**Background**

People who pipette all day need to drive drops to the bottom of closed microtubes, in spins of a few seconds. Shared floor and bench centrifuges are slow to reach and to set. We want a mini centrifuge for microtubes and tube strips that stands beside each worker. Sales are planned at 20,000 a year.

**Goals**

- Take eight 1.5 or 2 ml tubes (10.8 mm under a 13 mm rim, 40 mm long), or four strips of eight 0.2 ml tubes (6.0 mm at the shoulder, pitch 9 mm). Single 0.5 and 0.2 ml tubes must also fit.
- Reach at least 1,000 x g at the tips of the large tubes and 500 x g at every tip in the strips.
- Nothing to set: one movement starts a spin and one ends it. The drive runs only with the lid shut and caught. The user can see whether the tubes still turn.
- Opening and closing take at most 10 N. Changing the tube format takes no tools and at most 30 N.

**Constraints**

- Shut, it fits in 190 x 190 x 130 mm. Mass at most 600 g.
- Mains of 100 to 240 V. To be assessed to IEC 61010-1 and 61010-2-020.
- Opposite tubes may differ by 0.1 g without the unit walking.
- A 3 g tube that comes loose at speed stays inside.
- The open lid takes a 10 N backward push at its rim.
- Spills must not reach the motor or the electrics.
- Use at 4 to 40 °C. What holds the tubes is wiped with 70% ethanol, the rest with mild detergent.
- Factory cost below 25 euros.
- We assemble and test laboratory equipment. Our suppliers cover casting, machining, sheet metal, extrusion, plastics and rubber moulding, thermoforming, wire work, plating, electronics and catalogue parts.

## Design

**What a few seconds of spin demand**

The force at a tube's tip is ω²r/g. At 5,000 rpm that is 28 x g for each millimetre of radius, so 1,000 x g needs 36 mm. The loads are small but fast. A mismatch of 0.1 g at 49 mm pulls with 0.0001 x 0.049 x 524² = 1.3 N, turning with the rotor. A loose 3 g tube at that radius moves at 26 m/s and carries 1 J. Hands load the unit more: up to 30 N on the rotor, 10 N on the open lid.

**How the tubes lie**

Upright tubes at 36 mm would reach the force, but it would throw the drops on to the side wall. Tubes lying flat send drops to the tip but can't be dropped in from above. The large tubes therefore slope at 45 degrees. Eight holes on a 21.5 mm radius stand 16.5 mm apart, which clears the 13 mm rims, and the tips come to about 49 mm.

Strips are straight and don't suit a ring. They get their own rotor, with two rows of eight holes in each of two wings at 35 degrees. One rotor for both formats would need 40 holes and more radius, so there are two rotors on a quick coupling. Sleeves adapt the round rotor to single small tubes.

**A motor under the rotor**

A belt drive beside the rotor would save height, but it adds pulleys and a second pair of bearings. With the rotor straight on the motor's shaft the unit is 116 mm high, inside the 130 allowed, so direct drive wins.

The cost limit picks a bought brushed 385 motor on a fixed 15 V supply, not a brushless one with a controller. Its speed with a full rotor is estimated at 4,750 to 5,050 rpm. The supply module keeps that speed from following the mains.

**Letting 1.3 N turn without shaking the bench**

Bolted hard to the housing, the motor would pass the whole imbalance to the feet. Instead it hangs in a stamped 1.5 mm steel bracket on four silicone cups. The estimate is that the mount's critical speeds are passed by about 3,100 rpm, below the running speed.

Soft cups must also survive a rotor being pulled off. At an estimated 1.5 N/mm each, a 23 N pull would stretch them 3.8 mm. Their lips land under the housing's well after 1.5 mm, so the housing takes the rest.

**A rotor that pulls off by hand**

A thumb nut would hold better but takes time at each change. The nickel-plated brass hub has a 15 degree cone that centres the rotor, and two flats that carry the torque. Above it a 3.9 mm head stands on a 2.9 mm neck. A wire clip in the rotor presses on the 28 degree flank under the head and draws the rotor down. The pull-off force is estimated at 11 to 23 N.

The rotors are glass-filled nylon, which is stiff and stands ethanol. Their mould halves shut on each other inside the slanted holes, so no slides are needed.

**The lid is the switch**

A start button and timer would add cost and a setting. Here closing the lid starts the motor. Opening it connects a brake resistor instead.

A switch fixed in the housing and pressed by the lid would close too early: it needs about 2.1 mm, and the rim has pushed the plunger that far in while it still has about 5 mm to fall. So the microswitch rides on the latch.

- While the rim holds the hooks back, plunger and switch approach by about 1.2 mm at most. The switch needs about 2.1 mm.
- When the hooks spring into the lid's windows, the approach becomes 2.8 mm and the motor runs.
- Pressing the button cuts the drive after about 1 mm. The hooks let go at 1.75 mm.

Button, both hooks and the switch's shelf are one polycarbonate moulding, so their positions need no adjustment. Two springs of 0.365 N/mm, preloaded by 6.5 mm, hold it out with 4.7 N.

A torsion spring lifts the freed lid 20 degrees. There its leg lands in a pocket, so it can't throw the lid over and no damper is needed. By hand the lid goes on to 99 degrees, where its weight keeps it.

**Shells, lid and hinge**

Housing and base hold roughly 130 cm³ of wall. Cast in aluminium they would weigh about 200 g more than in ABS, and 500 g would become 700. They are therefore injection moulded in flame-retardant ABS, 2 mm thick, and 20,000 a year pays for the tools.

The lid is clear 2 mm polycarbonate, so that the rotor can be seen. Acrylic is as clear but brittle under a 1 J blow.

While a hand holds the unit, a 10 N push on the open lid acts 146 mm from the hinge, against stops 7 mm from it: 209 N on the pin. Each knuckle's middle stands 8.25 mm from its lug's, so the 3 mm pin sees about 330 MPa. Soft stainless steel would bend; the pin is headed from 420 steel and hardened.

**Where spills go**

The motor stands in a round opening whose collar is 0.8 mm higher than the deck, so the well overflows before the collar does. A rubber cone stretches over the collar, and the hub's flange overhangs its top lip. Most liquid in the lid's groove leaves through three pipes and out below the base, away from the board.

**Bought parts and assembly**

Motor, microswitch, mains rocker, cord, bush, E-clip, washers and screws are bought. One size of screw serves twelve places.

1. The latch, with switch and plunger, goes into the upturned housing, then its springs.
2. Motor, bracket and cups go in from below and are screwed to four posts.
3. The rubber cover goes on. The hub is pressed on the shaft, with the shaft's rear end on an anvil.
4. Rocker and cord bush snap in. Feet and board go on the base, and the base is screwed on.
5. Lid spring, lid, pin and E-clip follow.
6. Clips are shut into the rotors under welded caps, and a rotor is pushed on.

**Check against the brief**

The second lid switch, the solenoid, the vibration switch, the microswitch's seal or shield and the suction cups that this list calls for aren't in the model that follows yet, and they hold up its release. So do the supply module, the brake resistor and the circuit that keeps the drive off, as the power board is still drawn bare.

- **Tubes:** met. Holes are 11.0 mm for 10.8 mm tubes, and 6.2 mm for 6.0 mm at 9 mm pitch; adapters take single 0.5 and 0.2 ml tubes.
- **Force on the tubes:** to be tested, as it rests on the estimated speed. At 4,750 rpm the large tubes get about 1,230 x g. The worst strip place, 25 mm out, gets about 630.
- **Start, stop and view:** met as drawn. With the solenoid named below, the button must be held in until the lid opens; let go sooner, it starts the motor again. The circuit must therefore keep the drive off from the first press until the lid has been opened.
- **Drive only with the lid caught:** missed in one case. A lid starts the motor only once it is caught, but a pen pushed against the plunger in the open groove starts it too. A second switch in series, sealed against spills and closed by the lid at its hinge, must prevent that, for a part and two leads more.
- **Opening:** to be tested. The latch springs reach 7.2 N at the end of the button's travel, and friction brings that to about 9 N.
- **Closing:** to be tested. About 5.6 N is estimated, but near 10 N if friction doubles.
- **Rotor change:** no tools; the force is to be tested.
- **Size:** met at 156 x 167 x 116 mm, with button and cord bush, against 190 x 190 x 130. The open lid reaches about 75 mm further back.
- **Mass:** not shown. The model's 500 g, with a bare board, leaves 100 g of the 600 allowed for the board's components and the parts this list adds, which have to be weighed.
- **Mains range:** to be tested with the supply module. Rocker and cord are rated for 250 V. The two flat blades drawn fit only some countries' sockets, so the cord is bought with each market's plug.
- **Safety standards:** missed until the lid locks, then to be assessed. The lid isn't locked while the rotor turns, so a user can open it on tubes moving at 26 m/s. Switching off at the rear lets the rotor coast. A solenoid must stop the button between 1 and 1.75 mm, with the drive cut and the hooks still home, until the rotor is slow; its speed signal, its cost and its release under a pressing thumb and in a power cut have to be worked out. Whether every microswitch cuts the drive before that stop is to be tested, as there is only 0.75 mm to spare.
- **Imbalance:** to be tested at 0.1 g, missed with a lone tube. Feet with a friction of 0.5 hold 2.5 N against 1.3. Nothing senses a worse mismatch, so the instructions call for tubes in opposite pairs. A lone 3 g tube pulls with up to 30 x 1.3 = 39 N, so a vibration switch on the bracket must cut the drive until the lid is opened, at a setting to be tested.
- **Loose tube, spills and temperature:** to be tested, spills only once the microswitch is a sealed type or has a shield, as gaps round the hooks and the plunger lead towards it from the lid's groove.
- **Push on the open lid:** missed unless the unit is held, as it tips back at under 2 N. Held, the pin bears the push, at 330 MPa against over 1,000 for hardened 420; knuckles, lugs and stops are to be tested. The feet must become suction cups, their hold to be worked out and tested; they need a smooth bench.
- **Cleaning:** ethanol and detergent are allowed for. Bleach attacks the rotors' nylon, so the instructions rule it out.
- **Cost:** not costed; quotes for all parts, the added ones included, must come to less than 25 euros with assembly. The brushed motor, the lid as switch, the common screw and the one-piece latch serve it; the two added switches, the solenoid, the microswitch's seal or shield and the suction cups count against it.

One weakness remains in use, at least until the suction cups are shown to hold. The button needs up to 9 N but the unit weighs only 4.9 N, so it slides unless the other hand steadies it. That hand must also hold it down while a rotor is pulled off.

design.py (build123d, millimetres) builds the pieces and their assembly, and ends with product, the parts list, where each made piece names the folder of its shop programs. Its other words: bodies: what moves as one, the first standing still; joins: how the copies of a body hold; joints: a tree, each at 0 in the pose drawn; holds_by: the pair that keeps a setting, or hand, or load; flexible: thin and springy; stops: copies that meet at the end of a range; followers: pushed along until they touch; springs: their two ends; cables: drawn only; order: each copy with the way it comes from, and how far; show: about six seconds of the product at work; comes_out: pulls right out; beside: lies by the product; prop: only held or worked on; flexes: a piece that bends as the hinge; bends: pressed aside as the other moves; yearly: how many are made in a year; spec: the ratings, loads, sizes and flows of such a product. Part 1 of 2:

FILE: design.py
import functools
import math

from build123d import *


UP = (Align.CENTER, Align.CENTER, Align.MIN)
DOWN = (Align.CENTER, Align.CENTER, Align.MAX)
SIDES = (-1, 1)


def sin(angle):
    return math.sin(math.radians(angle))


def cos(angle):
    return math.cos(math.radians(angle))


def tan(angle):
    return math.tan(math.radians(angle))


WALL, RIB, PLAY, DRAFT = 2, 1.3, 0.25, 0.6

# Housing. The rotor's axis is x = y = 0 and the button faces -y. A plan is (radius of the front, y of the back).
FOOT_H = 4
SKIRT, SKIRT_DRAFT = (80.5, 78.8), 4
FLANK_OFFSET, TAPER_ANGLE, CORNER_R = 16, 42, 20  # the flanks' arcs are centred beyond the axis; straight runs lead on to the back
FACET_X, FACET_R = 78.2, 110  # the flattened grips on both sides
SEAT_Z = 28.5
RIM_ARC = [(-78, 40.5), (0, 49), (68, 42.5)]  # (y, z) along the top of the skirt
SEAT_ARC = [(-74, SEAT_Z), (0, 46), (68, 38)]  # (y, z) along the groove's floor, where the lid lands
GROOVE, GROOVE_TOP = (75.7, 74.2), 51
DECK, DECK_Z = (69.5, 64), 59
SHOULDER = [(DECK_Z, 58, 0), (57.5, 64, 1), (54.5, 69.5, 3), (49, 75.5, 6), (39, 81, 8.5), (24, 85, 9)]  # z, radius, y of the centre
WELL_R, WELL_TOP_R, WELL_Z = 39, 43, 56
OPENING_R, COLLAR_R, COLLAR_H = 21, 22.5, 3.8  # a collar under the motor cover, higher than the well can fill
DRAINS, DRAIN_D, DRAIN_BORE = [(-20, -69), (20, -69), (3, 69)], 6.2, 3.4  # pipes lead spills from the groove's low places out through the base
HOOK_X, HOOK_R, WINDOW_Z = 19, 5, 33.8  # the two half-round windows
WINDOW_W, WINDOW_H = 6, 4.4  # the middle window
BUTTON_W, BUTTON_H, BUTTON_R, BUTTON_Z = 31, 7, 2, 18.5
CASE_SCREWS, CASE_SCREW_Z = [(-34, -50), (34, -50), (-34, 52), (34, 52)], 44
BOSS_D, SCREW_D, SCREW_L, PILOT_D, SCREW_HOLE = 6.2, 2.9, 9.5, 2.2, 3.2  # tapping screws
ROCKER_X, CORD_X, PANEL_Z, PANEL_T = -12, 14, 20, 1.8  # on the back

# Lid and hinge
LID, LID_DRAFT, LID_TOP = (74.1, 69.6), 2, 116
HINGE_Y, HINGE_Z, LID_OPEN = 73, 43, 99
KNUCKLE_R, KNUCKLE_L, KNUCKLE_BORE = 3.1, 11, 3.2
LUG_X, LUG_T, LUG_BORE = 24.7, 5, 3.1
KNUCKLE_X = LUG_X - (LUG_T + KNUCKLE_L) / 2 - PLAY
PIN_D, PIN_HEAD_D, PIN_HEAD_H, PIN_L = 3, 4.5, 1, 57
PIN_GRIP, PIN_GROOVE_D, PIN_GROOVE_W = 2 * LUG_X + LUG_T + 0.3, 2.5, 0.5  # takes an E-clip GB 896 2.5
COIL_R, COIL_WIRE, COIL_PITCH, COIL_TURNS, COIL_LEG = 2.5, 1.2, 1.3, 5, 9.5  # lid spring
LEG_SWING = 10  # its upper leg swings so far each side of level: it lifts the lid ajar and then lands in its pocket
COIL_ANGLE = 360 * COIL_TURNS + 180 - LEG_SWING
COIL_L, COIL_OUT = COIL_PITCH * COIL_ANGLE / 360, COIL_R + COIL_WIRE / 2
POCKET_W, POCKET_H = COIL_L + COIL_WIRE + 2 * PLAY, COIL_OUT * (1 + cos(LEG_SWING)) + COIL_LEG * sin(LEG_SWING)
STOP_Y, STOP_T, STOP_H, HEEL_T, HEEL_H, HEEL_DIP = 80, 3, 10, 2.2, 8, 1.5  # the open lid's heels dip on to the outer ends of four stops
STOP_Z = HINGE_Z - KNUCKLE_R - (STOP_Y - HINGE_Y) * tan(HEEL_DIP)
HEEL_X = [side * KNUCKLE_X + end * (KNUCKLE_L / 2 - 2) for side in SIDES for end in SIDES]

# Latch and interlock. The switch rides on the latch, so the plunger reaches it only with the lid down and the hooks home
BUTTON_Y, BUTTON_BULGE_R, HOOK_TIP_R, HOOK_SLOPE, CATCH_PLAY, NOSE_Y = -83, 45, 73.6, 25, 0.4, -74.6
YOKE_Y, YOKE_W, YOKE_Z, YOKE_TOP, LATCH_TRAVEL = -61, 54, 13, 41, 3.3
RUNNER_X, RUNNER_W, RUNNER_L, SHELF_W, SHELF_L = 19.5, 5, 9, 39.2, 23
PLUNGER_Z = WINDOW_Z + WINDOW_H / 2
SPRING_X, SPRING_Z, SPRING_D, SPRING_WIRE, SPRING_L = 24, PLUNGER_Z, 5.5, 0.5, 16  # level with the hooks, so that the lid doesn't cock the latch
CHANNEL_W, CHANNEL_T, CHANNEL_Z, PEG_L = SPRING_D + 0.8, 1, SPRING_Z - 3.5, 7.5
PLUNGER_L, PLUNGER_H, TAIL_D, PLUNGER_STROKE = 24.1, WINDOW_H - 2 * PLAY, 3, 2.85  # past its stroke it takes the latch along and spares the switch
EAR_Y, EAR_W, EAR_H, EAR_T = -67.2, 9, 5, 1.6
RETURN_D, RETURN_WIRE, RETURN_L = 4.6, 0.3, 10  # the plunger's spring
CUP_MOUTH, CUP_FLOOR = (EAR_Y + EAR_T + gap - YOKE_Y for gap in (PLUNGER_STROKE, RETURN_L))
SWITCH_PITCH, SWITCH_T, SWITCH_PIVOT, SWITCH_LIFT = 9.5, 6.4, (-8.6, 7.6), 12.5  # 20 x 10 microswitch
SWITCH_AT, SWITCH_BOSS_TOP = (7.2, -39.25, PLUNGER_Z + SWITCH_T / 2), YOKE_TOP + 3.5
SWITCH_SCREWS = [(SWITCH_AT[0] + side * SWITCH_PITCH / 2, SWITCH_AT[1] - YOKE_Y, SWITCH_BOSS_TOP) for side in SIDES]

# Drive: a 385 motor hangs in a bracket on four soft cups, and has passed its critical speeds by 3100 rpm
MOTOR_Z, MOTOR_D, MOTOR_L, MOTOR_BOSS_D, MOTOR_SCREW_X, MOTOR_TAB_X, SHAFT_D, SHAFT_L = 62.5, 27.7, 37.8, 10, 8, 9.1, 2.3, 12
SHEET, BEND_R, BRACKET_W, LEG_X, LEG_H = 1.5, 1.5, 18, 15.5, 12.5
MOUNT_X, MOUNT_Y, FLANGE_EDGE, FLANGE_R = 29, 14, 9, 3
MOUNT_HOLE, MOUNT_POST_D, MOUNT_TIP_D, WASHER_T = 12, 7.2, 5.8, 1
ISOLATOR_D, ISOLATOR_T, ISOLATOR_DEPTH, ISOLATOR_HUB, ISOLATOR_SQUEEZE = 15, 1, 3.4, 2.4, 0.3
FLANGE_Z = MOTOR_Z - LEG_H
MOUNT_SHOULDER = FLANGE_Z - ISOLATOR_DEPTH
MOUNT_END = MOUNT_SHOULDER - ISOLATOR_HUB + ISOLATOR_SQUEEZE
MOUNTS = [(i * MOUNT_X, j * MOUNT_Y) for i in SIDES for j in SIDES]
BRACKET_HOLES = [(0, 0, MOTOR_BOSS_D + 0.1), *[(side * MOTOR_SCREW_X, 0, 2.8) for side in SIDES]]
COVER_R, COVER_TOP_R, COVER_H, COVER_T = 27.5, 18.5, 14.5, 1.8
COVER_HOLE_R, COVER_LIP, COVER_STRETCH = 5, 0.7, 0.3  # the hub's flange overhangs the lip and slings drips clear

# Hub and rotors, measured from the mouth of the rotor's socket. The coupling is the maker's own
HUB_Z, HUB_D, HUB_TOP, HUB_UNDER, STEM_D, STEM_L = 74, 14, -0.4, -1.4, 6, 7.5
HUB_BORE, HUB_DRILL, HUB_MOUTH, HUB_MOUTH_L = 2.28, 2, 2.4, 3.5  # the mouth leads the 385 motor's shaft into a short press fit
HUB_BORE_L = MOTOR_Z + SHAFT_L - HUB_Z + STEM_L  # the shaft's tip lands at its end
CONE_D, CONE_ANGLE, CONE_H, SOCKET_FLATS, FLAT_PLAY, SLEEVE_D = 8, 15, 5.4, 6.2, 0.15, 11.5
NECK_D, HEAD_D, FLANK_ANGLE, TIP_Z, TIP_D, TIP_L = 2.9, 3.9, 28, 10.2, 2, 2.6  # the clip presses on the flank under the head and draws the rotor on to the cone
ROTOR_T, FLOOR_Z, LEAD_IN = 2.4, 7, 0.5
CAP_D, CAP_BOSS_D, CAP_H, CAP_SINK, CAP_SHEAR = 19, 13, 7, 1, 0.24  # the cap is welded into a seat that is CAP_SHEAR too small
CLIP_WIRE, CLIP_R, CLIP_BACK, CLIP_FRONT = 0.7, 2, 5.6, 7.4
CLIP_Z = FLOOR_Z - CAP_SINK + CLIP_WIRE / 2
NECK_Z, HEAD_Z = (CLIP_Z + (d / 2 - CLIP_R + CLIP_WIRE / 2 / cos(FLANK_ANGLE)) / tan(FLANK_ANGLE) for d in (NECK_D, HEAD_D))
ROTOR_L, FLOOR_W, WING_L, WING_ANGLE, ROTOR_TURN = 72.5, 21, 18, 35, -2
TUBE_PITCH, TUBE_HOLE, TUBES, ROWS = 9, 6.2, 8, (4.8, 13.3)  # take strips of 0.2 ml tubes
BOWL_R, BOWL_ANGLE, CROWN_R, STEP_R, STEP_H, BRIM_R = 11, 45, 27.5, 31.5, 3.5, 40
PLACE_R, PLACE_HOLE, PLACES, CRADLE_L = 21.5, 11, 8, 6  # take 1.5 and 2 ml tubes
ADAPTER_D, ADAPTER_RIM, ADAPTER_RIM_T, ADAPTER_L, ADAPTER_HOLE = 10.8, 13, 1.2, 14, 8.1  # outside as a 1.5 ml tube

# Base and power board
FEET, FOOT_D, FOOT_NECK = [(-30, -60), (30, -60), (-37, 62), (37, 62)], 12, 5
POST_BORE = 7
BOARD_AT, BOARD_W, BOARD_L, BOARD_T, BOARD_EDGE = (39, 1, 14), 42, 82, 1.6, 4
BOARD_HOLES = [(i * (BOARD_W / 2 - BOARD_EDGE), j * (BOARD_L / 2 - BOARD_EDGE)) for i in SIDES for j in SIDES]
BOARD_SCREWS = [(BOARD_AT[0] + x, BOARD_AT[1] + y) for x, y in BOARD_HOLES]
MAINS_PINS = [(10.7 - 7.92 * k, 34) for k in range(2)]  # live, neutral
ROCKER_PINS = [(-x, y) for x, y in reversed(MAINS_PINS)]  # switched, fused
SWITCH_PINS = [(-9.5 + 2.5 * k, -35.5) for k in range(3)]  # make, common, break
MOTOR_PINS = [(5.5, -35.5), (8, -35.5)]

# Rocker switch, from its panel face: a sprung plunger in the rocker slides over a see-saw blade and tips it on to the fixed contact
ROCKER_Z, ROCKER_TILT, ROCKER_R, ROCKER_UNDER, ROCKER_STEM_D, ROCKER_STEM_L = 1, 10, 8.3, 2, 3.8, 8.5
ROCKER_STOP_Z = ROCKER_Z - ROCKER_UNDER * cos(ROCKER_TILT) - math.sqrt(ROCKER_R**2 - ROCKER_UNDER**2) * sin(ROCKER_TILT)
TAB_X, TAB_W, TAB_T, TAB_END = 7, 4.8, 0.8, -20  # take 4.8 push-on receptacles
BLADE_Z, BLADE_TILT, BLADE_L, BLADE_TAIL, BLADE_T, CONTACT_X, CONTACT_R = -9.5, 10, 5, 4, 0.5, 4.3, 0.7
CLICK_D, CLICK_WIRE, CLICK_L, CLICK_FREE = 2.4, 0.35, 6, 8  # the plunger's spring
CLICK_REACH = ((ROCKER_Z - BLADE_Z) * cos(BLADE_TILT) - BLADE_T - CLICK_D / 2) / cos(ROCKER_TILT + BLADE_TILT)  # from the pivot to the centre of the plunger's nose

HINGE = Pos(0, HINGE_Y, HINGE_Z)
BACK = Pos(0, SKIRT[1] - (PANEL_Z - FOOT_H) * tan(SKIRT_DRAFT), PANEL_Z) * Rot(SKIRT_DRAFT - 90, 0, 0) * Pos(0, 0, PANEL_T - WALL)  # z points out of the back's sunk panel
WING_ROWS = [Rot(0, 0, turn) * Pos(0, FLOOR_W / 2, FLOOR_Z) * Rot(WING_ANGLE, 0, 0) * Pos(0, row, 0) for turn in (0, 180) for row in ROWS]  # z points out of the holes
BOWL_PLACES = [Rot(0, 0, 360 * k / PLACES) * Pos(0, PLACE_R, FLOOR_Z + (PLACE_R - BOWL_R) * tan(BOWL_ANGLE)) * Rot(BOWL_ANGLE, 0, 0) for k in range(PLACES)]


def plan(size, inset=0):
    """The outline seen from above: a round front, flatter flanks, straight runs and a straight back."""
    r, back = size[0] - inset, size[1] - inset
    turn = math.degrees(math.acos((r + FLANK_OFFSET * sin(TAPER_ANGLE)) / (r + FLANK_OFFSET)))
    corner = Vector(r + FLANK_OFFSET, 0).rotate(Axis.Z, 90 - TAPER_ANGLE - turn) - Vector(FLANK_OFFSET, 0)
    x = (r - back * cos(TAPER_ANGLE)) / sin(TAPER_ANGLE)
    with BuildSketch() as outline:
        with BuildLine():
            ThreePointArc((-r, 0), (0, -r), (r, 0))
            for side in SIDES:
                TangentArc((side * r, 0), (side * corner.X, corner.Y), tangent=(0, 1))
            Polyline(corner, (x, back), (-x, back), (-corner.X, corner.Y))
        make_face()
        fillet(outline.vertices().filter_by(lambda v: v.Y > 1), CORNER_R - inset)
    return outline.sketch


def prism(outline, z, height, draft):
    """A symmetric outline at z, narrowing up or down from there."""
    with BuildPart() as body:
        with BuildSketch(Plane.XY.rotated((0, 180 * (height < 0), 0)).offset(math.copysign(z, height))):
            add(outline)
        extrude(amount=abs(height), taper=draft)
    return body.part


def under(arc, drop=0):
    """All that lies below an arc seen from the side."""
    circle = Edge.make_three_point_arc(*[(0, y, z) for y, z in arc])
    with BuildPart() as body:
        with BuildSketch(Plane.YZ), Locations((circle.arc_center.Y, circle.arc_center.Z)):
            Circle(circle.radius - drop)
        extrude(amount=150, both=True)
    return body.part


def post(d, height):
    """A drafted boss or core pin, d across at its tip on z = 0; its root lies at z = height."""
    return Solid.make_cone(d / 2, d / 2 + abs(height) * tan(DRAFT), abs(height), Plane(origin=(0, 0, 0), z_dir=(0, 0, height)))


def rib(length, width, height):
    """A drafted rib, length by width at its tip on z = 0; its root lies at z = height."""
    lean, root = abs(height) * tan(DRAFT), Plane(origin=(0, 0, height), x_dir=(1, 0, 0), z_dir=(0, math.copysign(1, height), 0))
    wedge = Solid.make_wedge(length + 2 * lean, abs(height), width + 2 * lean, lean, lean, length + lean, width + lean)
    return root * Pos(-length / 2 - lean, 0, -width / 2 - lean) * wedge


def turned(*profile):
    """A solid of revolution about z from (radius, z) corners; a third number rounds its corner."""
    with BuildPart() as body:
        with BuildSketch(Plane.XZ) as section:
            Polygon(*[corner[:2] for corner in profile], align=None)
            for r, z, radius in (corner for corner in profile if len(corner) == 3):
                fillet(section.vertices().sort_by_distance((r, z, 0))[0], radius)
        revolve(axis=Axis.Z)
    return body.part


def skirt(inset):
    with BuildPart() as body:
        add(prism(plan(SKIRT, inset), FOOT_H, GROOVE_TOP, SKIRT_DRAFT))
        for side in SIDES:
            with Locations(Location((side * (FACET_X - FACET_R), 0, FOOT_H - 1), (0, 0, 90))):
                Cone(FACET_R - inset, FACET_R - inset - 0.8, DECK_Z, align=UP, mode=Mode.INTERSECT)
    return body.part


def deck(inset):
    with BuildPart() as body:
        for z, r, y in SHOULDER:
            with BuildSketch(Plane.XY.offset(z - inset)), Locations((0, y)):
                Circle(r - 0.8 * inset)
        loft()
        add(prism(plan(DECK, inset), SEAT_Z - 4, DECK_Z, DRAFT), mode=Mode.INTERSECT)
        with Locations((0, 0, WELL_Z - inset)):
            Cone(WELL_R + inset / 3, 2 * WELL_TOP_R - WELL_R + inset / 3, 2 * (DECK_Z - WELL_Z), align=UP, mode=Mode.SUBTRACT)
    return body.part


def housing_room(inset):
    return (skirt(inset) & under(SEAT_ARC, inset)) + deck(inset)


def front_openings(reach=30):
    """Three windows in line through skirt and deck wall, and the button's opening."""
    with BuildPart() as openings:
        with BuildSketch(Plane.XZ.offset(-YOKE_Y)):
            with Locations([(side * HOOK_X, WINDOW_Z) for side in SIDES]):
                Circle(HOOK_R)
                Rectangle(2 * HOOK_R + 1, HOOK_R + 1, align=(Align.CENTER, Align.MAX), mode=Mode.SUBTRACT)
            with Locations((0, WINDOW_Z + WINDOW_H / 2)):
                Rectangle(WINDOW_W, WINDOW_H)
            with Locations((0, BUTTON_Z)):
                RectangleRounded(BUTTON_W + 2 * PLAY, BUTTON_H + 2 * PLAY, BUTTON_R + PLAY)
        extrude(amount=reach)
    return openings.part


def back_openings(reach=10):
    with BuildPart() as openings:
        with BuildSketch(Plane.XZ.offset(-HINGE_Y)), Locations((0, PANEL_Z - WALL / 2 * tan(SKIRT_DRAFT))):
            with Locations((CORD_X, 0)):  # takes a strain relief bush, hole 10 x 9
                Circle(5)
                Rectangle(10, 9, mode=Mode.INTERSECT)
            with Locations((ROCKER_X, 0)):  # takes a 21 x 15 rocker switch
                Rectangle(19.4, 13)
        extrude(amount=-reach)
        with Locations(BACK):  # thins the wall to what the bush snaps into
            Box(47, 17, WALL, align=UP)
    return openings.part


def hinge_eye(length, *web):
    """A hinge eye along x with drafted ends, on a web whose corners are (y, z)."""
    with BuildPart() as eye:
        with BuildSketch(Plane.YZ):
            Circle(KNUCKLE_R)
            Polygon(*web, align=None)
        extrude(amount=length, both=True)
        with Locations((0, 0, KNUCKLE_R + 1)):
            add(rib(length - 0.1, 12, -12), mode=Mode.INTERSECT)
    return eye.part


def spring_pocket(reach=4):
    """Holds both legs of the lid spring, in the deck's back."""
    return Pos(0, DECK[1] - 1.2, HINGE_Z - COIL_OUT + POCKET_H / 2) * Rot(-90, 0, 0) * rib(POCKET_W, POCKET_H, reach)


def make_housing():
    with BuildPart() as room:  # the hollow, less all that hangs in it
        add(housing_room(WALL))
        with BuildPart(mode=Mode.SUBTRACT):
            with Locations([(x, y, CASE_SCREW_Z) for x, y in CASE_SCREWS]):
                add(post(BOSS_D, DECK_Z - CASE_SCREW_Z))
            with Locations([(x, y, MOUNT_END) for x, y in MOUNTS]):
                add(post(MOUNT_TIP_D, DECK_Z - MOUNT_END))
            with Locations([(x, y, MOUNT_SHOULDER) for x, y in MOUNTS]):
                add(post(MOUNT_POST_D, DECK_Z - MOUNT_SHOULDER))
            add([Pos(x, y, FOOT_H) * post(DRAIN_D, HINGE_Z) & under(SEAT_ARC) for x, y in DRAINS])
            with Locations([(side * (SHELF_W / 2 - 3.3), YOKE_Y + SHELF_L - 1, YOKE_TOP + 0.1) for side in SIDES]):  # hold the latch's shelf down
                add(rib(CHANNEL_T, 8, DECK_Z - YOKE_TOP))
            with Locations([(side * 10, YOKE_Y - 4.04, YOKE_TOP - 3) for side in SIDES]):  # the latch's front stops
                add(rib(RIB, 8, 22))
            with Locations([(side * SPRING_X, YOKE_Y + WALL + SPRING_L + CHANNEL_T / 2 + 0.04, CHANNEL_Z) for side in SIDES]):  # a channel seats each latch spring and guides the shelf's edge
                add(rib(CHANNEL_W + CHANNEL_T, CHANNEL_T, DECK_Z - CHANNEL_Z))
                with Locations([(side * (CHANNEL_W + CHANNEL_T) / 2, -1) for side in SIDES]):
                    add(rib(CHANNEL_T, 8, DECK_Z - CHANNEL_Z))
        with Locations([(x, y, CASE_SCREW_Z + 11) for x, y in CASE_SCREWS], [(x, y, MOUNT_END + SCREW_L) for x, y in MOUNTS]):
            add(post(PILOT_D, -12))
    with BuildPart() as housing:
        add(skirt(0) & under(RIM_ARC))
        add(prism(plan(GROOVE), GROOVE_TOP, -27, 1) - under(SEAT_ARC), mode=Mode.SUBTRACT)
        with Locations((0, HINGE_Y + 5, STOP_Z - 0.4)):  # the rim is low behind the hinge
            add(rib(150, 18, 10), mode=Mode.SUBTRACT)
        with Locations([Location((x, STOP_Y, STOP_Z - STOP_H / 2), (90, 0, 0)) for x in HEEL_X]):
            add(rib(STOP_T, STOP_H, STOP_Y - GROOVE[1] - 1))
        add(deck(0))
        with Locations([(side * LUG_X, HINGE_Y, HINGE_Z) for side in SIDES]):
            add(hinge_eye(LUG_T, (KNUCKLE_R, 0), (-KNUCKLE_R, 0), (-KNUCKLE_R - 0.13, -7.5), (KNUCKLE_R + 0.13, -7.5)))
        with Locations((0, DECK[1] - 0.4, HINGE_Z - COIL_OUT + POCKET_H + RIB)):  # frames the lid spring's pocket
            add(rib(POCKET_W + 2 * RIB, 4, -12))
        add(room.part, mode=Mode.SUBTRACT)
        with Locations((0, 0, WELL_Z + COLLAR_H)):
            add(post(2 * COLLAR_R, -COLLAR_H - 1))
            add(post(2 * OPENING_R, -COLLAR_H - 2 * WALL), mode=Mode.SUBTRACT)
        with Locations([(x, y, HINGE_Z - 4) for x, y in DRAINS]):
            add(post(DRAIN_BORE, -HINGE_Z), mode=Mode.SUBTRACT)
        add([front_openings(), back_openings(), spring_pocket()], mode=Mode.SUBTRACT)
        with Locations(HINGE):
            Cylinder(LUG_BORE / 2, PIN_L, rotation=(0, 90, 0), mode=Mode.SUBTRACT)
    return housing.part


def post_bores():
    with BuildPart() as bores, Locations([(x, y, CASE_SCREW_Z - WALL) for x, y in CASE_SCREWS]):
        add(post(POST_BORE, -CASE_SCREW_Z))
    return bores.part


def make_base():
    top = FOOT_H + WALL
    (left, front), (right, rear) = CASE_SCREWS[0], CASE_SCREWS[-1]
    stop_y = YOKE_Y + WALL + RUNNER_L + LATCH_TRAVEL
    with BuildPart() as base:
        add(skirt(WALL + PLAY))
        split(bisect_by=Plane.XY.offset(top), keep=Keep.BOTTOM)
        with Locations([(x, y, CASE_SCREW_Z) for x, y in CASE_SCREWS]):
            add(post(POST_BORE + 3.2, top - CASE_SCREW_Z))
        with Locations([(x, y, BOARD_AT[2]) for x, y in BOARD_SCREWS]):
            add(post(BOSS_D, top - BOARD_AT[2]))
        with Locations([(x, (front + rear) / 2, top + 4) for x in (left, right)]):  # ribs tie the posts
            add(rib(RIB, rear - front, -4))
        with Locations([(0, y, top + 4) for y in (front, rear)]):
            add(rib(right - left, RIB, -4))
        with Locations([(side * RUNNER_X, stop_y, YOKE_Z) for side in SIDES]):  # a rail and a back stop for each of the latch's runners
            add(rib(RIB, 14, top - YOKE_Z))
            with Locations((0, RIB / 2 + 0.04, 2 * WALL)):
                add(rib(RUNNER_W + 1, RIB, top - YOKE_Z - 2 * WALL))
        add(post_bores(), mode=Mode.SUBTRACT)
        with Locations([(x, y, top - 0.6) for x, y in BOARD_SCREWS]):
            add(post(PILOT_D, 10), mode=Mode.SUBTRACT)
        with BuildSketch():
            with Locations(CASE_SCREWS):
                Circle(SCREW_HOLE / 2)
            with Locations(FEET):
                Circle(FOOT_NECK / 2)
            with Locations(DRAINS):
                Circle(DRAIN_D / 2 + 2 * PLAY)
            with Locations((-10, 0)), GridLocations(5, 34, 8, 2):  # vents
                SlotOverall(26, 2, rotation=90)
        extrude(amount=DECK_Z, mode=Mode.SUBTRACT)
    return base.part


def make_foot():
    with BuildPart() as foot:  # hollow, so that it is soft sideways; its barb is pushed through the base
        add(turned((0, -RIB), (FOOT_D / 2 - 1.7, -RIB, 0.5), (FOOT_D / 2 - 1.7, -FOOT_H), (FOOT_D / 2 - 0.5, -FOOT_H, 0.5), (FOOT_D / 2, 0), (FOOT_NECK / 2, 0), (FOOT_NECK / 2, WALL),
                   (FOOT_NECK / 2 + 0.7, WALL), (FOOT_NECK / 2 + 0.7, WALL + 0.6), (FOOT_NECK / 2 - 0.7, WALL + 3), (0, WALL + 3)))
    return foot.part


@functools.cache
def dome(inset):
    """Drafted walls on the lid's plan, which round off into a dome."""
    outline, r, foot, sections = plan(LID, inset).wire(), LID[0] - inset, SEAT_Z - 4, []
    edge = [Vector(outline.intersect(Edge.make_line((0, 0), (2 * r * sin(a), 2 * r * cos(a)))).vertices()[0]) for a in range(0, 360, 8)]
    for latitude in range(0, 90, 8):
        rise = sin(latitude)
        z = foot + (LID_TOP - inset - foot) * rise
        size = math.sqrt(1 - rise**3) * (1 - (z - SEAT_Z) * tan(LID_DRAFT) / r)
        points = [(p + (p.normalized() * r - p) * rise**4) * size + Vector(0, 0, z) for p in edge]
        sections.append(Wire([Edge.make_spline(points, periodic=True, parameters=list(range(len(points) + 1)))]))
    return Solid.make_loft([*sections, Vertex(0, 0, LID_TOP - inset)])


def catches(reach=15):
    """Two windows in the lid's front take the hooks."""
    with BuildPart() as windows:
        with BuildSketch(Plane.XZ.offset(-YOKE_Y)), Locations([(side * HOOK_X, WINDOW_Z - CATCH_PLAY) for side in SIDES]):
            RectangleRounded(2 * (HOOK_R + PLAY), HOOK_R + PLAY, 0.8, align=(Align.CENTER, Align.MIN))
        extrude(amount=reach)
    return windows.part


def lid_hinge():
    """The knuckles, and the heels that stop the open lid."""
    reach = HINGE_Y - LID[1] + WALL - 0.5
    with BuildPart() as knuckles:
        with Locations([(side * KNUCKLE_X, HINGE_Y, HINGE_Z) for side in SIDES]):
            add(hinge_eye(KNUCKLE_L, (0, WALL), (-reach, WALL), (-reach, -2 * KNUCKLE_R), (0, -KNUCKLE_R)))
        with Locations(HINGE * Rot(LID_OPEN - 90 - DRAFT - HEEL_DIP, 0, 0)), Locations([(x, (KNUCKLE_R - reach) / 2 - HEEL_H * tan(DRAFT), HEEL_H) for x in HEEL_X]):
            add(rib(HEEL_T, KNUCKLE_R + reach, -HEEL_H))
    return knuckles.part


def spring_notch():
    """Its top lies on the lid spring's upper leg."""
    return HINGE * Pos(0, -5, COIL_OUT + 1) * rib(POCKET_W + 2 * RIB + 1, 8, -13) & HINGE * Rot(LEG_SWING, 0, 0) * Pos(0, 0, COIL_OUT) * Box(30, 30, 30, align=DOWN)


def make_lid():
    with BuildPart() as lid:
        add(dome(0))
        add(dome(WALL), mode=Mode.SUBTRACT)
        add(lid_hinge())
        add([under(SEAT_ARC), spring_notch(), catches()], mode=Mode.SUBTRACT)
        with Locations(HINGE):
            Cylinder(KNUCKLE_BORE / 2, PIN_L, rotation=(0, 90, 0), mode=Mode.SUBTRACT)
    return lid.part


def make_hinge_pin():
    with BuildPart() as pin:
        add(turned((0, PIN_HEAD_H), (PIN_HEAD_D / 2, PIN_HEAD_H, 0.4), (PIN_HEAD_D / 2, 0), (PIN_D / 2, 0), (PIN_D / 2, 0.6 - PIN_L), (PIN_D / 2 - 0.3, -PIN_L), (0, -PIN_L)))
        with BuildSketch(Plane.XY.offset(-PIN_GRIP)):
            Circle(PIN_D)
            Circle(PIN_GROOVE_D / 2, mode=Mode.SUBTRACT)
        extrude(amount=-PIN_GROOVE_W, mode=Mode.SUBTRACT)
    return pin.part


def make_lid_spring():
    """A torsion spring along z, as it sits with the lid open."""
    with BuildPart() as spring:
        with Locations((0, 0, COIL_L / 2)):
            Cylinder(COIL_R + COIL_WIRE / 2, COIL_L + COIL_WIRE)
            Cylinder(COIL_R - COIL_WIRE / 2, COIL_L + COIL_WIRE, mode=Mode.SUBTRACT)
        for z, turn, way in ((0, 0, -1), (COIL_L, COIL_ANGLE, 1)):
            with Locations(Rot(0, 0, turn) * Pos(way * COIL_LEG / 2, -COIL_R, z)):
                Cylinder(COIL_WIRE / 2 - 0.005, COIL_LEG, rotation=(0, 90, 0))
    return spring.part


def cup_bore():
    """Seats the plunger's spring in the latch and guides the plunger's tail."""
    with BuildPart() as bore, Locations(Location((0, CUP_FLOOR, PLUNGER_Z), (90, 0, 0))):
        add(post(RETURN_D + 2 * PLAY, RETURN_L))
        Cylinder(TAIL_D / 2 + PLAY, 2 * WALL)
    return bore.part


def switch_pilots():
    with BuildPart() as pilots, Locations([(x, y, YOKE_TOP - WALL) for x, y, _ in SWITCH_SCREWS]):
        add(post(1.7, 8))
    return pilots.part


def make_latch():
    """Button and both hooks on one yoke, whose front lies on y = 0."""
    length, rear = YOKE_Y - BUTTON_Y, Plane.XZ.offset(-WALL)
    bulge = Pos(0, BUTTON_BULGE_R - length, BUTTON_Z)
    with BuildPart() as button:
        with BuildSketch(Plane.XZ), Locations((0, BUTTON_Z)):
            RectangleRounded(BUTTON_W + 0.35, BUTTON_H + 0.35, BUTTON_R + 0.2)
        extrude(amount=length + 1, taper=DRAFT)
        with Locations(bulge):
            Cylinder(BUTTON_BULGE_R, 2 * BUTTON_H, mode=Mode.INTERSECT)
        fillet(button.faces().sort_by(Axis.Y)[0].edges(), 0.8)
    with BuildPart() as hollows:
        with BuildSketch(rear), Locations([(side * (BUTTON_W - 2) / 4, BUTTON_Z) for side in SIDES]):
            RectangleRounded(BUTTON_W / 2 - 2.4, BUTTON_H - 3, 0.8)
        extrude(amount=length + WALL, taper=DRAFT)
        with Locations(bulge):
            Cylinder(BUTTON_BULGE_R - WALL, 2 * BUTTON_H, mode=Mode.INTERSECT)
    with BuildPart() as hooks:
        with Locations([Location((side * HOOK_X, -12, WINDOW_Z), (-90, 0, 0)) for side in SIDES]):
            add(post(2 * (HOOK_R - PLAY) - 0.4, 12))
        split(bisect_by=Plane.XY.rotated((-DRAFT, 0, 0)).move(Pos(0, 0, WINDOW_Z + PLAY - 0.05)))
        with Locations((0, -YOKE_Y, WINDOW_Z)):  # the slope on which the lid's rim pushes them back
            add(turned((HOOK_TIP_R, -1), (HOOK_TIP_R, 0.9), (HOOK_TIP_R - (HOOK_R + 0.1) * tan(HOOK_SLOPE), HOOK_R + 1), (SKIRT[0], HOOK_R + 1), (SKIRT[0], -1)), mode=Mode.SUBTRACT)
    with BuildPart() as latch:
        with BuildSketch(rear):
            with Locations((0, (YOKE_Z + YOKE_TOP) / 2)):
                RectangleRounded(YOKE_W, YOKE_TOP - YOKE_Z, 2)
        extrude(amount=WALL)
        add([button.part, hooks.part])
        with Locations([Location((side * RUNNER_X, WALL + RUNNER_L, YOKE_Z + WALL / 2), (90, 0, 0)) for side in SIDES]):  # runners
            add(rib(RUNNER_W, WALL - 2 * RUNNER_L * tan(DRAFT), RUNNER_L))
        with Locations(Location((0, WALL + SHELF_L, YOKE_TOP - WALL / 2), (90, 0, 0))):  # the shelf guides the latch and carries the switch
            add(rib(SHELF_W - 2 * SHELF_L * tan(DRAFT), WALL - 2 * SHELF_L * tan(DRAFT), SHELF_L))
        with Locations(SWITCH_SCREWS):
            add(post(4.8, YOKE_TOP - 1 - SWITCH_BOSS_TOP))
        with Locations([Location((side * SPRING_X, WALL + PEG_L, SPRING_Z), (90, 0, 0)) for side in SIDES]):  # spring pegs
            add(post(SPRING_D - 2 * SPRING_WIRE - 0.8, PEG_L))
        for end in (CUP_MOUTH, CUP_FLOOR + RIB):  # the cup's mouth is the plunger's inner stop
            with Locations(Location((0, end, PLUNGER_Z), (90, 0, 0))):
                add(post(RETURN_D + 2 * (PLAY + RIB), end))
        add([hollows.part, cup_bore(), switch_pilots()], mode=Mode.SUBTRACT)
        with BuildSketch(rear), Locations([(side * HOOK_X, WINDOW_Z + 2.2) for side in SIDES]):
            SlotOverall(4, 1.6)
        extrude(amount=WALL + 4.5, taper=DRAFT, mode=Mode.SUBTRACT)
    return latch.part


def coil(d, wire, length):
    with BuildPart() as spring:
        Cylinder(d / 2, length, align=UP)
        Cylinder(d / 2 - wire, length, align=UP, mode=Mode.SUBTRACT)
    return spring.part


def make_latch_spring():
    return coil(SPRING_D, SPRING_WIRE, SPRING_L)


def make_plunger_spring():
    return coil(RETURN_D, RETURN_WIRE, RETURN_L)


def make_plunger():
    """The lid's rim runs down its nose, at y = 0; its tail presses the switch."""
    width, head = WINDOW_W - 2 * PLAY, EAR_Y - NOSE_Y
    ears = Plane.XZ.offset(-head)
    with BuildPart() as plunger:
        with BuildSketch(ears):
            Rectangle(width, PLUNGER_H)
        extrude(amount=head, taper=DRAFT)
        with BuildSketch(Plane.YZ), Locations((0, -PLUNGER_H / 2)):
            Polygon((-1, -0.6), (3.8, PLUNGER_H + 1), (-1, PLUNGER_H + 1), align=None)
        extrude(amount=width, both=True, mode=Mode.SUBTRACT)
        with BuildSketch(ears):  # ears stop it at the deck wall
            RectangleRounded(EAR_W, EAR_H, 1)
        extrude(amount=-EAR_T)
        with Locations(Location((0, PLUNGER_L, 0), (90, 0, 0))):
            add(post(TAIL_D, PLUNGER_L - head - EAR_T))
    return plunger.part


def make_motor_bracket():
    """A hat of sheet; the motor's face lies on z = 0."""
    end = MOUNT_X + FLANGE_EDGE
    with BuildPart() as bracket:
        with BuildSketch(Plane.XZ) as section:
            Polygon((0, 0), (LEG_X, 0), (LEG_X, -LEG_H), (end, -LEG_H), (end, SHEET - LEG_H), (LEG_X + SHEET, SHEET - LEG_H), (LEG_X + SHEET, SHEET), (0, SHEET), align=None)
            for corner, r in (((LEG_X, 0), BEND_R), ((LEG_X + SHEET, SHEET - LEG_H), BEND_R), ((LEG_X, -LEG_H), BEND_R + SHEET), ((LEG_X + SHEET, SHEET), BEND_R + SHEET)):
                fillet(section.vertices().sort_by_distance(corner)[0], r)
            mirror(about=Plane.YZ)
        extrude(amount=MOUNT_Y + FLANGE_EDGE, both=True)
        with BuildSketch() as outline:
            Rectangle(2 * MOUNT_X, BRACKET_W)
            with Locations([(side * MOUNT_X, 0) for side in SIDES]):
                RectangleRounded(2 * FLANGE_EDGE, 2 * (MOUNT_Y + FLANGE_EDGE), FLANGE_R)
            fillet(outline.vertices().filter_by(lambda v: abs(abs(v.Y) - BRACKET_W / 2) < 0.01), SHEET)
            for x, y, d in [*BRACKET_HOLES, *[(x, y, MOUNT_HOLE) for x, y in MOUNTS]]:
                with Locations((x, y)):
                    Circle(d / 2, mode=Mode.SUBTRACT)
        extrude(amount=2 * LEG_H, both=True, mode=Mode.INTERSECT)
    return bracket.part


def make_isolator():
    """A thin cup of 40 Shore A; the bracket lies in its groove, on z = 0, and the hub in its floor is clamped on a post."""
    bore, hole, lip, t, floor = MOUNT_TIP_D / 2, MOUNT_HOLE / 2, ISOLATOR_D / 2, ISOLATOR_T, -ISOLATOR_DEPTH
    with BuildPart() as isolator:
        add(turned((bore, floor), (bore, floor - ISOLATOR_HUB), (bore + t, floor - ISOLATOR_HUB), (bore + t, floor - t), (hole + t, floor - t, 1), (hole + t, -t), (lip, -t), (lip, 0),
                   (hole, 0), (hole, SHEET), (lip, SHEET), (lip, SHEET + t, 0.6), (hole - t, SHEET + t), (hole - t, -0.5), (hole, -0.5 - t), (hole, floor, 0.5)))
    return isolator.part


def make_motor_cover():
    """A rubber cone, on z = 0, stretched over the deck's collar."""
    bore = COLLAR_R - COVER_STRETCH
    with BuildPart() as cover:
        add(turned((bore, 0, 0.6), (COVER_R, 0), (COVER_R, 1.6, 0.5), (COVER_R - 1, 1.9), (COVER_TOP_R, COVER_H - 1.3, 3), (COVER_HOLE_R + 1.3, COVER_H),
                   (COVER_HOLE_R + 1, COVER_H + COVER_LIP), (COVER_HOLE_R, COVER_H + COVER_LIP), (COVER_HOLE_R, COVER_H - COVER_T),
                   (COVER_TOP_R - 1, COVER_H - 1.2 - COVER_T, 1.2), (bore, COLLAR_H + 1)))
    return cover.part


def cone_r(z):
    return CONE_D / 2 - z * tan(CONE_ANGLE)


def make_hub():
    mouth, bottom = HUB_MOUTH_L - STEM_L, HUB_BORE_L - STEM_L
    with BuildPart() as hub:
        add(turned((0, -STEM_L), (STEM_D / 2 - 0.3, -STEM_L), (STEM_D / 2, 0.3 - STEM_L), (STEM_D / 2, HUB_UNDER), (HUB_D / 2, HUB_UNDER), (HUB_D / 2, HUB_TOP - 0.3),
                   (HUB_D / 2 - 0.3, HUB_TOP), (cone_r(HUB_TOP), HUB_TOP), (cone_r(CONE_H), CONE_H), (NECK_D / 2, CONE_H, 0.2), (NECK_D / 2, NECK_Z), (HEAD_D / 2, HEAD_Z),
                   (HEAD_D / 2, TIP_Z - TIP_L), (TIP_D / 2, TIP_Z), (0, TIP_Z)))
        add(turned((0, -STEM_L), (HUB_MOUTH / 2 + 0.3, -STEM_L), (HUB_MOUTH / 2, 0.3 - STEM_L), (HUB_MOUTH / 2, mouth), (HUB_BORE / 2, mouth + 0.03), (HUB_BORE / 2, bottom),
                   (HUB_DRILL / 2, bottom), (HUB_DRILL / 2, bottom + 0.6), (0, bottom + 0.6 + HUB_DRILL / 2 / tan(59))), mode=Mode.SUBTRACT)
        with Locations([(0, side * (SOCKET_FLATS - FLAT_PLAY + CONE_D) / 2, HUB_TOP) for side in SIDES]):  # driving flats
            Box(CONE_D, CONE_D, CONE_H, align=UP, mode=Mode.SUBTRACT)
    return hub.part


def with_socket(plate):
    """Gives a rotor the sleeve that sits on the hub's cone, and the seat for clip and cap."""
    with BuildPart() as socket:
        Cone(cone_r(0), cone_r(FLOOR_Z), FLOOR_Z, align=UP)
        Box(SLEEVE_D, SOCKET_FLATS, FLOOR_Z, align=UP, mode=Mode.INTERSECT)
        for z, flare in ((0, LEAD_IN), (2 * LEAD_IN, -LEAD_IN)):
            with BuildSketch(Plane.XY.offset(z)):
                Circle(CONE_D / 2 + flare)
                Rectangle(SLEEVE_D, SOCKET_FLATS + 2 * flare, mode=Mode.INTERSECT)
        loft()
    with BuildPart() as rotor:
        add([plate, post(SLEEVE_D, FLOOR_Z - 2)])
        add(socket.part, mode=Mode.SUBTRACT)
        with Locations((0, 0, FLOOR_Z)):  # a shear joint: the upper step centres the cap, the lower one melts
            Cylinder(CAP_D / 2 + 0.05, 0.3, align=DOWN, mode=Mode.SUBTRACT)
            Cylinder((CAP_D - CAP_SHEAR) / 2, CAP_SINK, align=DOWN, mode=Mode.SUBTRACT)
    return rotor.part


def tube_hole(d, depth, flare):
    """Runs down from z = 0, with a lead-in that leaves a seat for the tube's rim."""
    return turned((0, 1), (d / 2 + (1 + LEAD_IN) * tan(flare), 1), (d / 2, -LEAD_IN), (d / 2, -depth), (0, -depth))


def hole_parting(slope):
    """Where the mould's halves meet in a slanted hole, 3 degrees off upright."""
    return Plane(Pos(0, 0, -ROTOR_T / 2) * Rot(87 - slope, 0, 0))


def wing_section():
    """Half the strip rotor seen from its end, as (y, z): underside first."""
    knee, tip = Vector(FLOOR_W / 2 + ROTOR_T * tan(WING_ANGLE / 2), FLOOR_Z - ROTOR_T), Vector(FLOOR_W / 2 + WING_L * cos(WING_ANGLE), FLOOR_Z + WING_L * sin(WING_ANGLE))
    return [Vector(0, knee.Y), knee, tip + Vector(sin(WING_ANGLE), -cos(WING_ANGLE)) * ROTOR_T, tip, Vector(FLOOR_W / 2, FLOOR_Z), Vector(0, FLOOR_Z)]


def make_strip_rotor():
    with BuildPart() as plate:
        with BuildSketch(Plane.YZ):
            Polygon(*wing_section(), align=None)
        extrude(amount=ROTOR_L / 2, both=True)
        fillet(plate.edges().filter_by(Plane.YZ).group_by(Axis.Y)[-1], 2)
        mirror(about=Plane.XZ)
        with Locations(WING_ROWS), GridLocations(TUBE_PITCH, 0, TUBES, 1):
            add(tube_hole(TUBE_HOLE, ROTOR_T + 0.5, 30), mode=Mode.SUBTRACT)
    return with_socket(plate.part)


def bowl_section():
    """The round rotor's (radius, z): upper side outward, then underside inward."""
    crown, shift = FLOOR_Z + (CROWN_R - BOWL_R) * tan(BOWL_ANGLE), ROTOR_T * sin(BOWL_ANGLE)
    brim, inner, drop = crown - STEP_H - (BRIM_R - STEP_R) * tan(BOWL_ANGLE), STEP_R - WALL, ROTOR_T / cos(BOWL_ANGLE)
    return [(0, FLOOR_Z), (BOWL_R, FLOOR_Z), (CROWN_R, crown, ROTOR_T), (STEP_R - 0.2, crown, ROTOR_T), (STEP_R, crown - STEP_H), (BRIM_R, brim), (BRIM_R, brim - shift),
            (BRIM_R - shift, brim - shift), (inner, crown - STEP_H - drop + WALL * tan(BOWL_ANGLE)), (inner - 0.2, crown - drop + (inner - 0.2 - CROWN_R) * tan(BOWL_ANGLE), 0.6),
            (BOWL_R + ROTOR_T * tan(BOWL_ANGLE / 2), FLOOR_Z - ROTOR_T), (0, FLOOR_Z - ROTOR_T)]


def make_round_rotor():
    section = bowl_section()
    crown, (lip, low) = section[2][1] - 1, section[6]
    with BuildPart() as cradle:  # keeps a resting tube from sagging on to the deck
        Cylinder(PLACE_HOLE / 2 + RIB, CRADLE_L, align=DOWN)
        split(bisect_by=Plane.XY.offset(-1), keep=Keep.BOTTOM)
        split(bisect_by=hole_parting(BOWL_ANGLE))
    with BuildPart() as bowl:
        with Locations([Rot(0, 0, 360 * k / PLACES) * Pos(0, CROWN_R, low) for k in range(PLACES)]):  # ribs on which the spinning tubes lean
            add(rib(1.6, BRIM_R - BOWL_R, crown - low))
        add(turned((CROWN_R - 2, low), (lip - 1, low), (STEP_R - 1, crown - STEP_H), (STEP_R - 1.5, crown), (CROWN_R, crown), (CROWN_R - 2, crown - 2)), mode=Mode.INTERSECT)
        add(turned(*section))
        with Locations(BOWL_PLACES):
            add(cradle.part)
            add(tube_hole(PLACE_HOLE, BRIM_R / 2, BOWL_ANGLE + 1), mode=Mode.SUBTRACT)
    return with_socket(bowl.part)

def adapter(hole):
    """A sleeve that takes a small tube in the round rotor; it stands on its rim."""
    lean = ADAPTER_L * tan(DRAFT)
    with BuildPart() as sleeve:
        add(turned((hole / 2 + LEAD_IN * tan(30), 0), (ADAPTER_RIM / 2, 0), (ADAPTER_RIM / 2, ADAPTER_RIM_T), (ADAPTER_D / 2, ADAPTER_RIM_T),
                   (ADAPTER_D / 2 - lean, ADAPTER_L, 0.5), (hole / 2 + lean, ADAPTER_L), (hole / 2, LEAD_IN)))
    return sleeve.part


def make_wide_adapter():
    return adapter(ADAPTER_HOLE)  # takes a 0.5 ml tube


def make_narrow_adapter():
    return adapter(TUBE_HOLE)  # takes a 0.2 ml tube


def make_rotor_cap():
    r, boss, room = CAP_D / 2, CAP_BOSS_D / 2, CLIP_WIRE + 0.2
    with BuildPart() as cap:
        add(turned((r, 0), (r - 0.1, room + RIB, 0.6), (boss + 0.2, room + RIB), (boss, CAP_H, 1.5), (0, CAP_H), (0, CAP_H - 1.5), (boss - 1.5, CAP_H - 1.5, 0.4), (boss - RIB, 0)))
        with BuildSketch():  # holds the clip's bend and leaves its legs free to spread
            SlotCenterToCenter(2 * CLIP_BACK, 2 * CLIP_R + CLIP_WIRE + 0.2)
            Rectangle(CLIP_FRONT + 0.15, 2 * CLIP_R + 2.4, align=(Align.MIN, Align.CENTER))
        extrude(amount=room, mode=Mode.SUBTRACT)
    return cap.part


def make_rotor_clip():
    with BuildPart() as clip:
        with BuildLine() as path:
            Line((CLIP_FRONT, -CLIP_R), (-CLIP_BACK, -CLIP_R))
            TangentArc((-CLIP_BACK, -CLIP_R), (-CLIP_BACK, CLIP_R), tangent=(-1, 0))
            Line((-CLIP_BACK, CLIP_R), (CLIP_FRONT, CLIP_R))
        with BuildSketch(Plane.YZ.offset(CLIP_FRONT)), Locations((-CLIP_R, 0)):
            Circle(CLIP_WIRE / 2)
        sweep(path=path.line)
    return clip.part


def make_power_board():
    with BuildPart() as board:
        with BuildSketch():
            Rectangle(BOARD_W, BOARD_L)
            with Locations(BOARD_HOLES):
                Circle(SCREW_HOLE / 2, mode=Mode.SUBTRACT)
        extrude(amount=BOARD_T)
    return board.part


# Bought parts: their outsides to their data sheets, solid within but for the rocker switch
def make_tube_strip():
    """Eight capped 0.2 ml tubes; their collars seat on z = 0."""
    with BuildPart() as strip:
        with GridLocations(TUBE_PITCH, 0, TUBES, 1):
            add(turned((0, -17.5), (1.35, -17.5, 1.2), (3, -6.5), (3, 0), (3.5, 0), (3.5, 3.4), (3.9, 3.4), (3.9, 4.1), (2.7, 4.1), (2.5, 5.5, 1.2), (0, 5.8)))
        with Locations((0, 0, 3.5)):
            Box(TUBES * TUBE_PITCH + 6, 4, 0.5, align=UP)
    return strip.part


def make_motor():
    with BuildPart() as motor:
        add(turned((0, -3), (SHAFT_D / 2 + 0.02, -3), (SHAFT_D / 2 + 0.02, 2), (MOTOR_BOSS_D / 2, 2), (MOTOR_BOSS_D / 2, 0), (MOTOR_D / 2, 0, 0.9), (MOTOR_D / 2, 5.5 - MOTOR_L),
                   (MOTOR_D / 2 - 0.5, 5.5 - MOTOR_L), (MOTOR_D / 2 - 0.5, -MOTOR_L), (MOTOR_BOSS_D / 2, -MOTOR_L), (MOTOR_BOSS_D / 2, -MOTOR_L - 2.5), (0, -MOTOR_L - 2.5)))
        with Locations([(side * MOTOR_TAB_X, 0, -MOTOR_L) for side in SIDES]):
            Box(0.4, 2.8, 5, align=DOWN)
        with Locations([(side * MOTOR_SCREW_X, 0) for side in SIDES]):
            Cylinder(1.25, 3, align=DOWN, mode=Mode.SUBTRACT)
    return motor.part


def make_motor_shaft():
    return turned((0, -2.9), (SHAFT_D / 2, -2.9), (SHAFT_D / 2, SHAFT_L - 0.2), (SHAFT_D / 2 - 0.2, SHAFT_L), (0, SHAFT_L))


def make_lid_switch():
    with BuildPart() as case:
        with Locations((0, 2.2)):
            Box(19.8, 10.2, SWITCH_T, align=UP)
        with Locations([(x, -6.1, SWITCH_T / 2) for x in (-8, 0.8, 8)]):  # common, make, break
            Box(0.5, 6.4, 3.2)
        with Locations([(side * SWITCH_PITCH / 2, 0) for side in SIDES]):
            Hole(2.35 / 2)
        with Locations((*SWITCH_PIVOT, SWITCH_T / 2)):
            Cylinder(0.65, 3.8, mode=Mode.SUBTRACT)
    return case.part


def make_switch_lever():
    with BuildPart() as lever, Locations(Location((*SWITCH_PIVOT, SWITCH_T / 2), (0, 0, SWITCH_LIFT))):
        Cylinder(0.6, 3.6)
        Box(16, 0.3, 3.6, align=(Align.MIN, Align.CENTER, Align.CENTER))
    return lever.part


def make_power_switch():
    with BuildPart() as housing:
        Box(21, 15, 2, align=UP)
        fillet(housing.edges().filter_by(Axis.Z), 1)
        Box(18.9, 12.7, 12.5, align=DOWN)
        with BuildSketch(Plane.XZ):  # snap wedges
            Polygon((9.4, -PANEL_T), (10.15, -PANEL_T - 0.3), (9.4, -8), align=None)
            mirror(about=Plane.YZ)
        extrude(amount=2.9, both=True)
        for z, width in ((ROCKER_STOP_Z, 11.3), (BLADE_Z - BLADE_L * sin(BLADE_TILT), TAB_W + 1)):  # ledges stop the rocker, and the floor the open blade
            with Locations((0, 0, z)):
                Box(16.9, width, 15, align=UP, mode=Mode.SUBTRACT)
        with Locations((0, 0, ROCKER_Z)):
            Cylinder(0.65, 12.2, rotation=(90, 0, 0), mode=Mode.SUBTRACT)
        with Locations((0, 0), (TAB_X, 0)):
            Box(TAB_T, TAB_W, -TAB_END, align=DOWN, mode=Mode.SUBTRACT)
    return housing.part


def make_rocker():
    with BuildPart() as rocker:
        with BuildSketch(Plane.XZ):
            Circle(ROCKER_R)
            Polygon((0, 1.3), (-ROCKER_R, 2.8), (-ROCKER_R, -ROCKER_UNDER), (ROCKER_R, -ROCKER_UNDER), (ROCKER_R, 2.8), align=None, mode=Mode.INTERSECT)
        extrude(amount=5.5, both=True)
        Cylinder(0.6, 12.1, rotation=(90, 0, 0))
        Cylinder(ROCKER_STEM_D / 2, ROCKER_STEM_L, align=DOWN)
        Cylinder(CLICK_D / 2 + 0.05, ROCKER_STEM_L, align=DOWN, mode=Mode.SUBTRACT)
    return rocker.part


def make_rocker_spring():
    return coil(CLICK_D, CLICK_WIRE, CLICK_L)


def make_rocker_plunger():
    with BuildPart() as plunger:
        Sphere(CLICK_D / 2)
        Cylinder(CLICK_D / 2, CLICK_REACH - CLICK_L, align=UP)
    return plunger.part


def make_contact_blade():
    """Rocks about the y axis; its notches straddle the common terminal's horns."""
    with BuildPart() as blade:
        with BuildSketch():
            with Locations(((BLADE_L - BLADE_TAIL) / 2, 0)):
                Rectangle(BLADE_L + BLADE_TAIL, TAB_W)
            with GridLocations(0, TAB_W, 1, 2):
                Rectangle(TAB_T + 0.3, 2 * TAB_T + 0.2, mode=Mode.SUBTRACT)
        extrude(amount=BLADE_T)
        with Locations((CONTACT_X, 0)):
            Sphere(CONTACT_R, arc_size1=0, align=UP)
    return blade.part


def make_common_terminal():
    with BuildPart() as terminal:
        with BuildSketch(Plane.XZ):  # the blade rocks on its edge
            Polygon((-TAB_T / 2, TAB_END), (TAB_T / 2, TAB_END), (TAB_T / 2, BLADE_Z - TAB_T / 2), (0, BLADE_Z), (-TAB_T / 2, BLADE_Z - TAB_T / 2), align=None)
        extrude(amount=TAB_W / 2, both=True)
        with Locations((0, 0, BLADE_Z)), GridLocations(0, TAB_W - TAB_T, 1, 2):
            Box(TAB_T, TAB_T, 2)
    return terminal.part


def make_fixed_contact():
    z = BLADE_Z + CONTACT_X * sin(BLADE_TILT) + CONTACT_R
    with BuildPart() as contact:
        with BuildSketch(Plane.XZ):  # its end is bent over the blade's contact
            with BuildLine():
                FilletPolyline((TAB_X - TAB_T / 2, TAB_END), (TAB_X - TAB_T / 2, z), (CONTACT_X - CONTACT_R, z), radius=TAB_T)
                offset(amount=TAB_T, side=Side.RIGHT)
            make_face()
        extrude(amount=TAB_W / 2, both=True)
    return contact.part


def make_cord_bush():
    with BuildPart() as bush:
        add(turned((0, -8.4), (4.1, -8.4), (5.5, -PANEL_T - 0.2), (4.9, -PANEL_T - 0.2), (4.9, 0), (0, 0)))
        Box(20, 8.8, 20, mode=Mode.INTERSECT)
        with BuildSketch():
            Circle(6.5)
            Rectangle(13, 11.4, mode=Mode.INTERSECT)
        extrude(amount=5.6)
        with BuildSketch():
            SlotOverall(5.4, 3.4)
        extrude(amount=10, both=True, mode=Mode.SUBTRACT)
    return bush.part


def make_plug():
    with BuildPart() as plug:
        for z, width, depth in ((0, 23, 14), (5, 23, 14), (20, 13, 8.6), (35, 8.5, 6)):
            with BuildSketch(Plane.XY.offset(z)):
                RectangleRounded(width, depth, 0.3 * depth)
        loft(ruled=True)
    return plug.part


def make_plug_blades():
    with BuildPart() as blades:
        with Locations([(side * 6.35, 0) for side in SIDES]):  # two flat blades at 12.7
            Box(1.5, 6.35, 16.7, align=DOWN)
        with Locations((0, 0, -11.7)):
            Cylinder(1.6, 20, rotation=(0, 90, 0), mode=Mode.SUBTRACT)
    return blades.part


def make_washer():
    return turned((SCREW_HOLE / 2, 0), (6, 0), (6, WASHER_T), (SCREW_HOLE / 2, WASHER_T))


def make_screw(d, length, head_d, head_h, point):
    return turned((0, -length), (d / 2 - 0.5 * point, -length), (d / 2, point - length), (d / 2, 0), (head_d / 2, 0), (head_d / 2, head_h, head_h / 2), (0, head_h))


def make_pin_clip():
    with BuildPart() as clip:
        with BuildSketch():
            Circle(3)
            Circle(PIN_GROOVE_D / 2, mode=Mode.SUBTRACT)
            Rectangle(3, 2.2, align=(Align.MIN, Align.CENTER), mode=Mode.SUBTRACT)
        extrude(amount=PIN_GROOVE_W - 0.1)
    return clip.part


OPEN = HINGE * Rot(-LID_OPEN, 0, 0) * HINGE.inverse()
LID_SPRING = HINGE * Plane(origin=(-COIL_L / 2, 0, 0), x_dir=(0, 1, 0), z_dir=(1, 0, 0)).location
PIN = HINGE * Pos(-LUG_X - LUG_T / 2 - 0.02, 0, 0) * Rot(0, -90, 0)
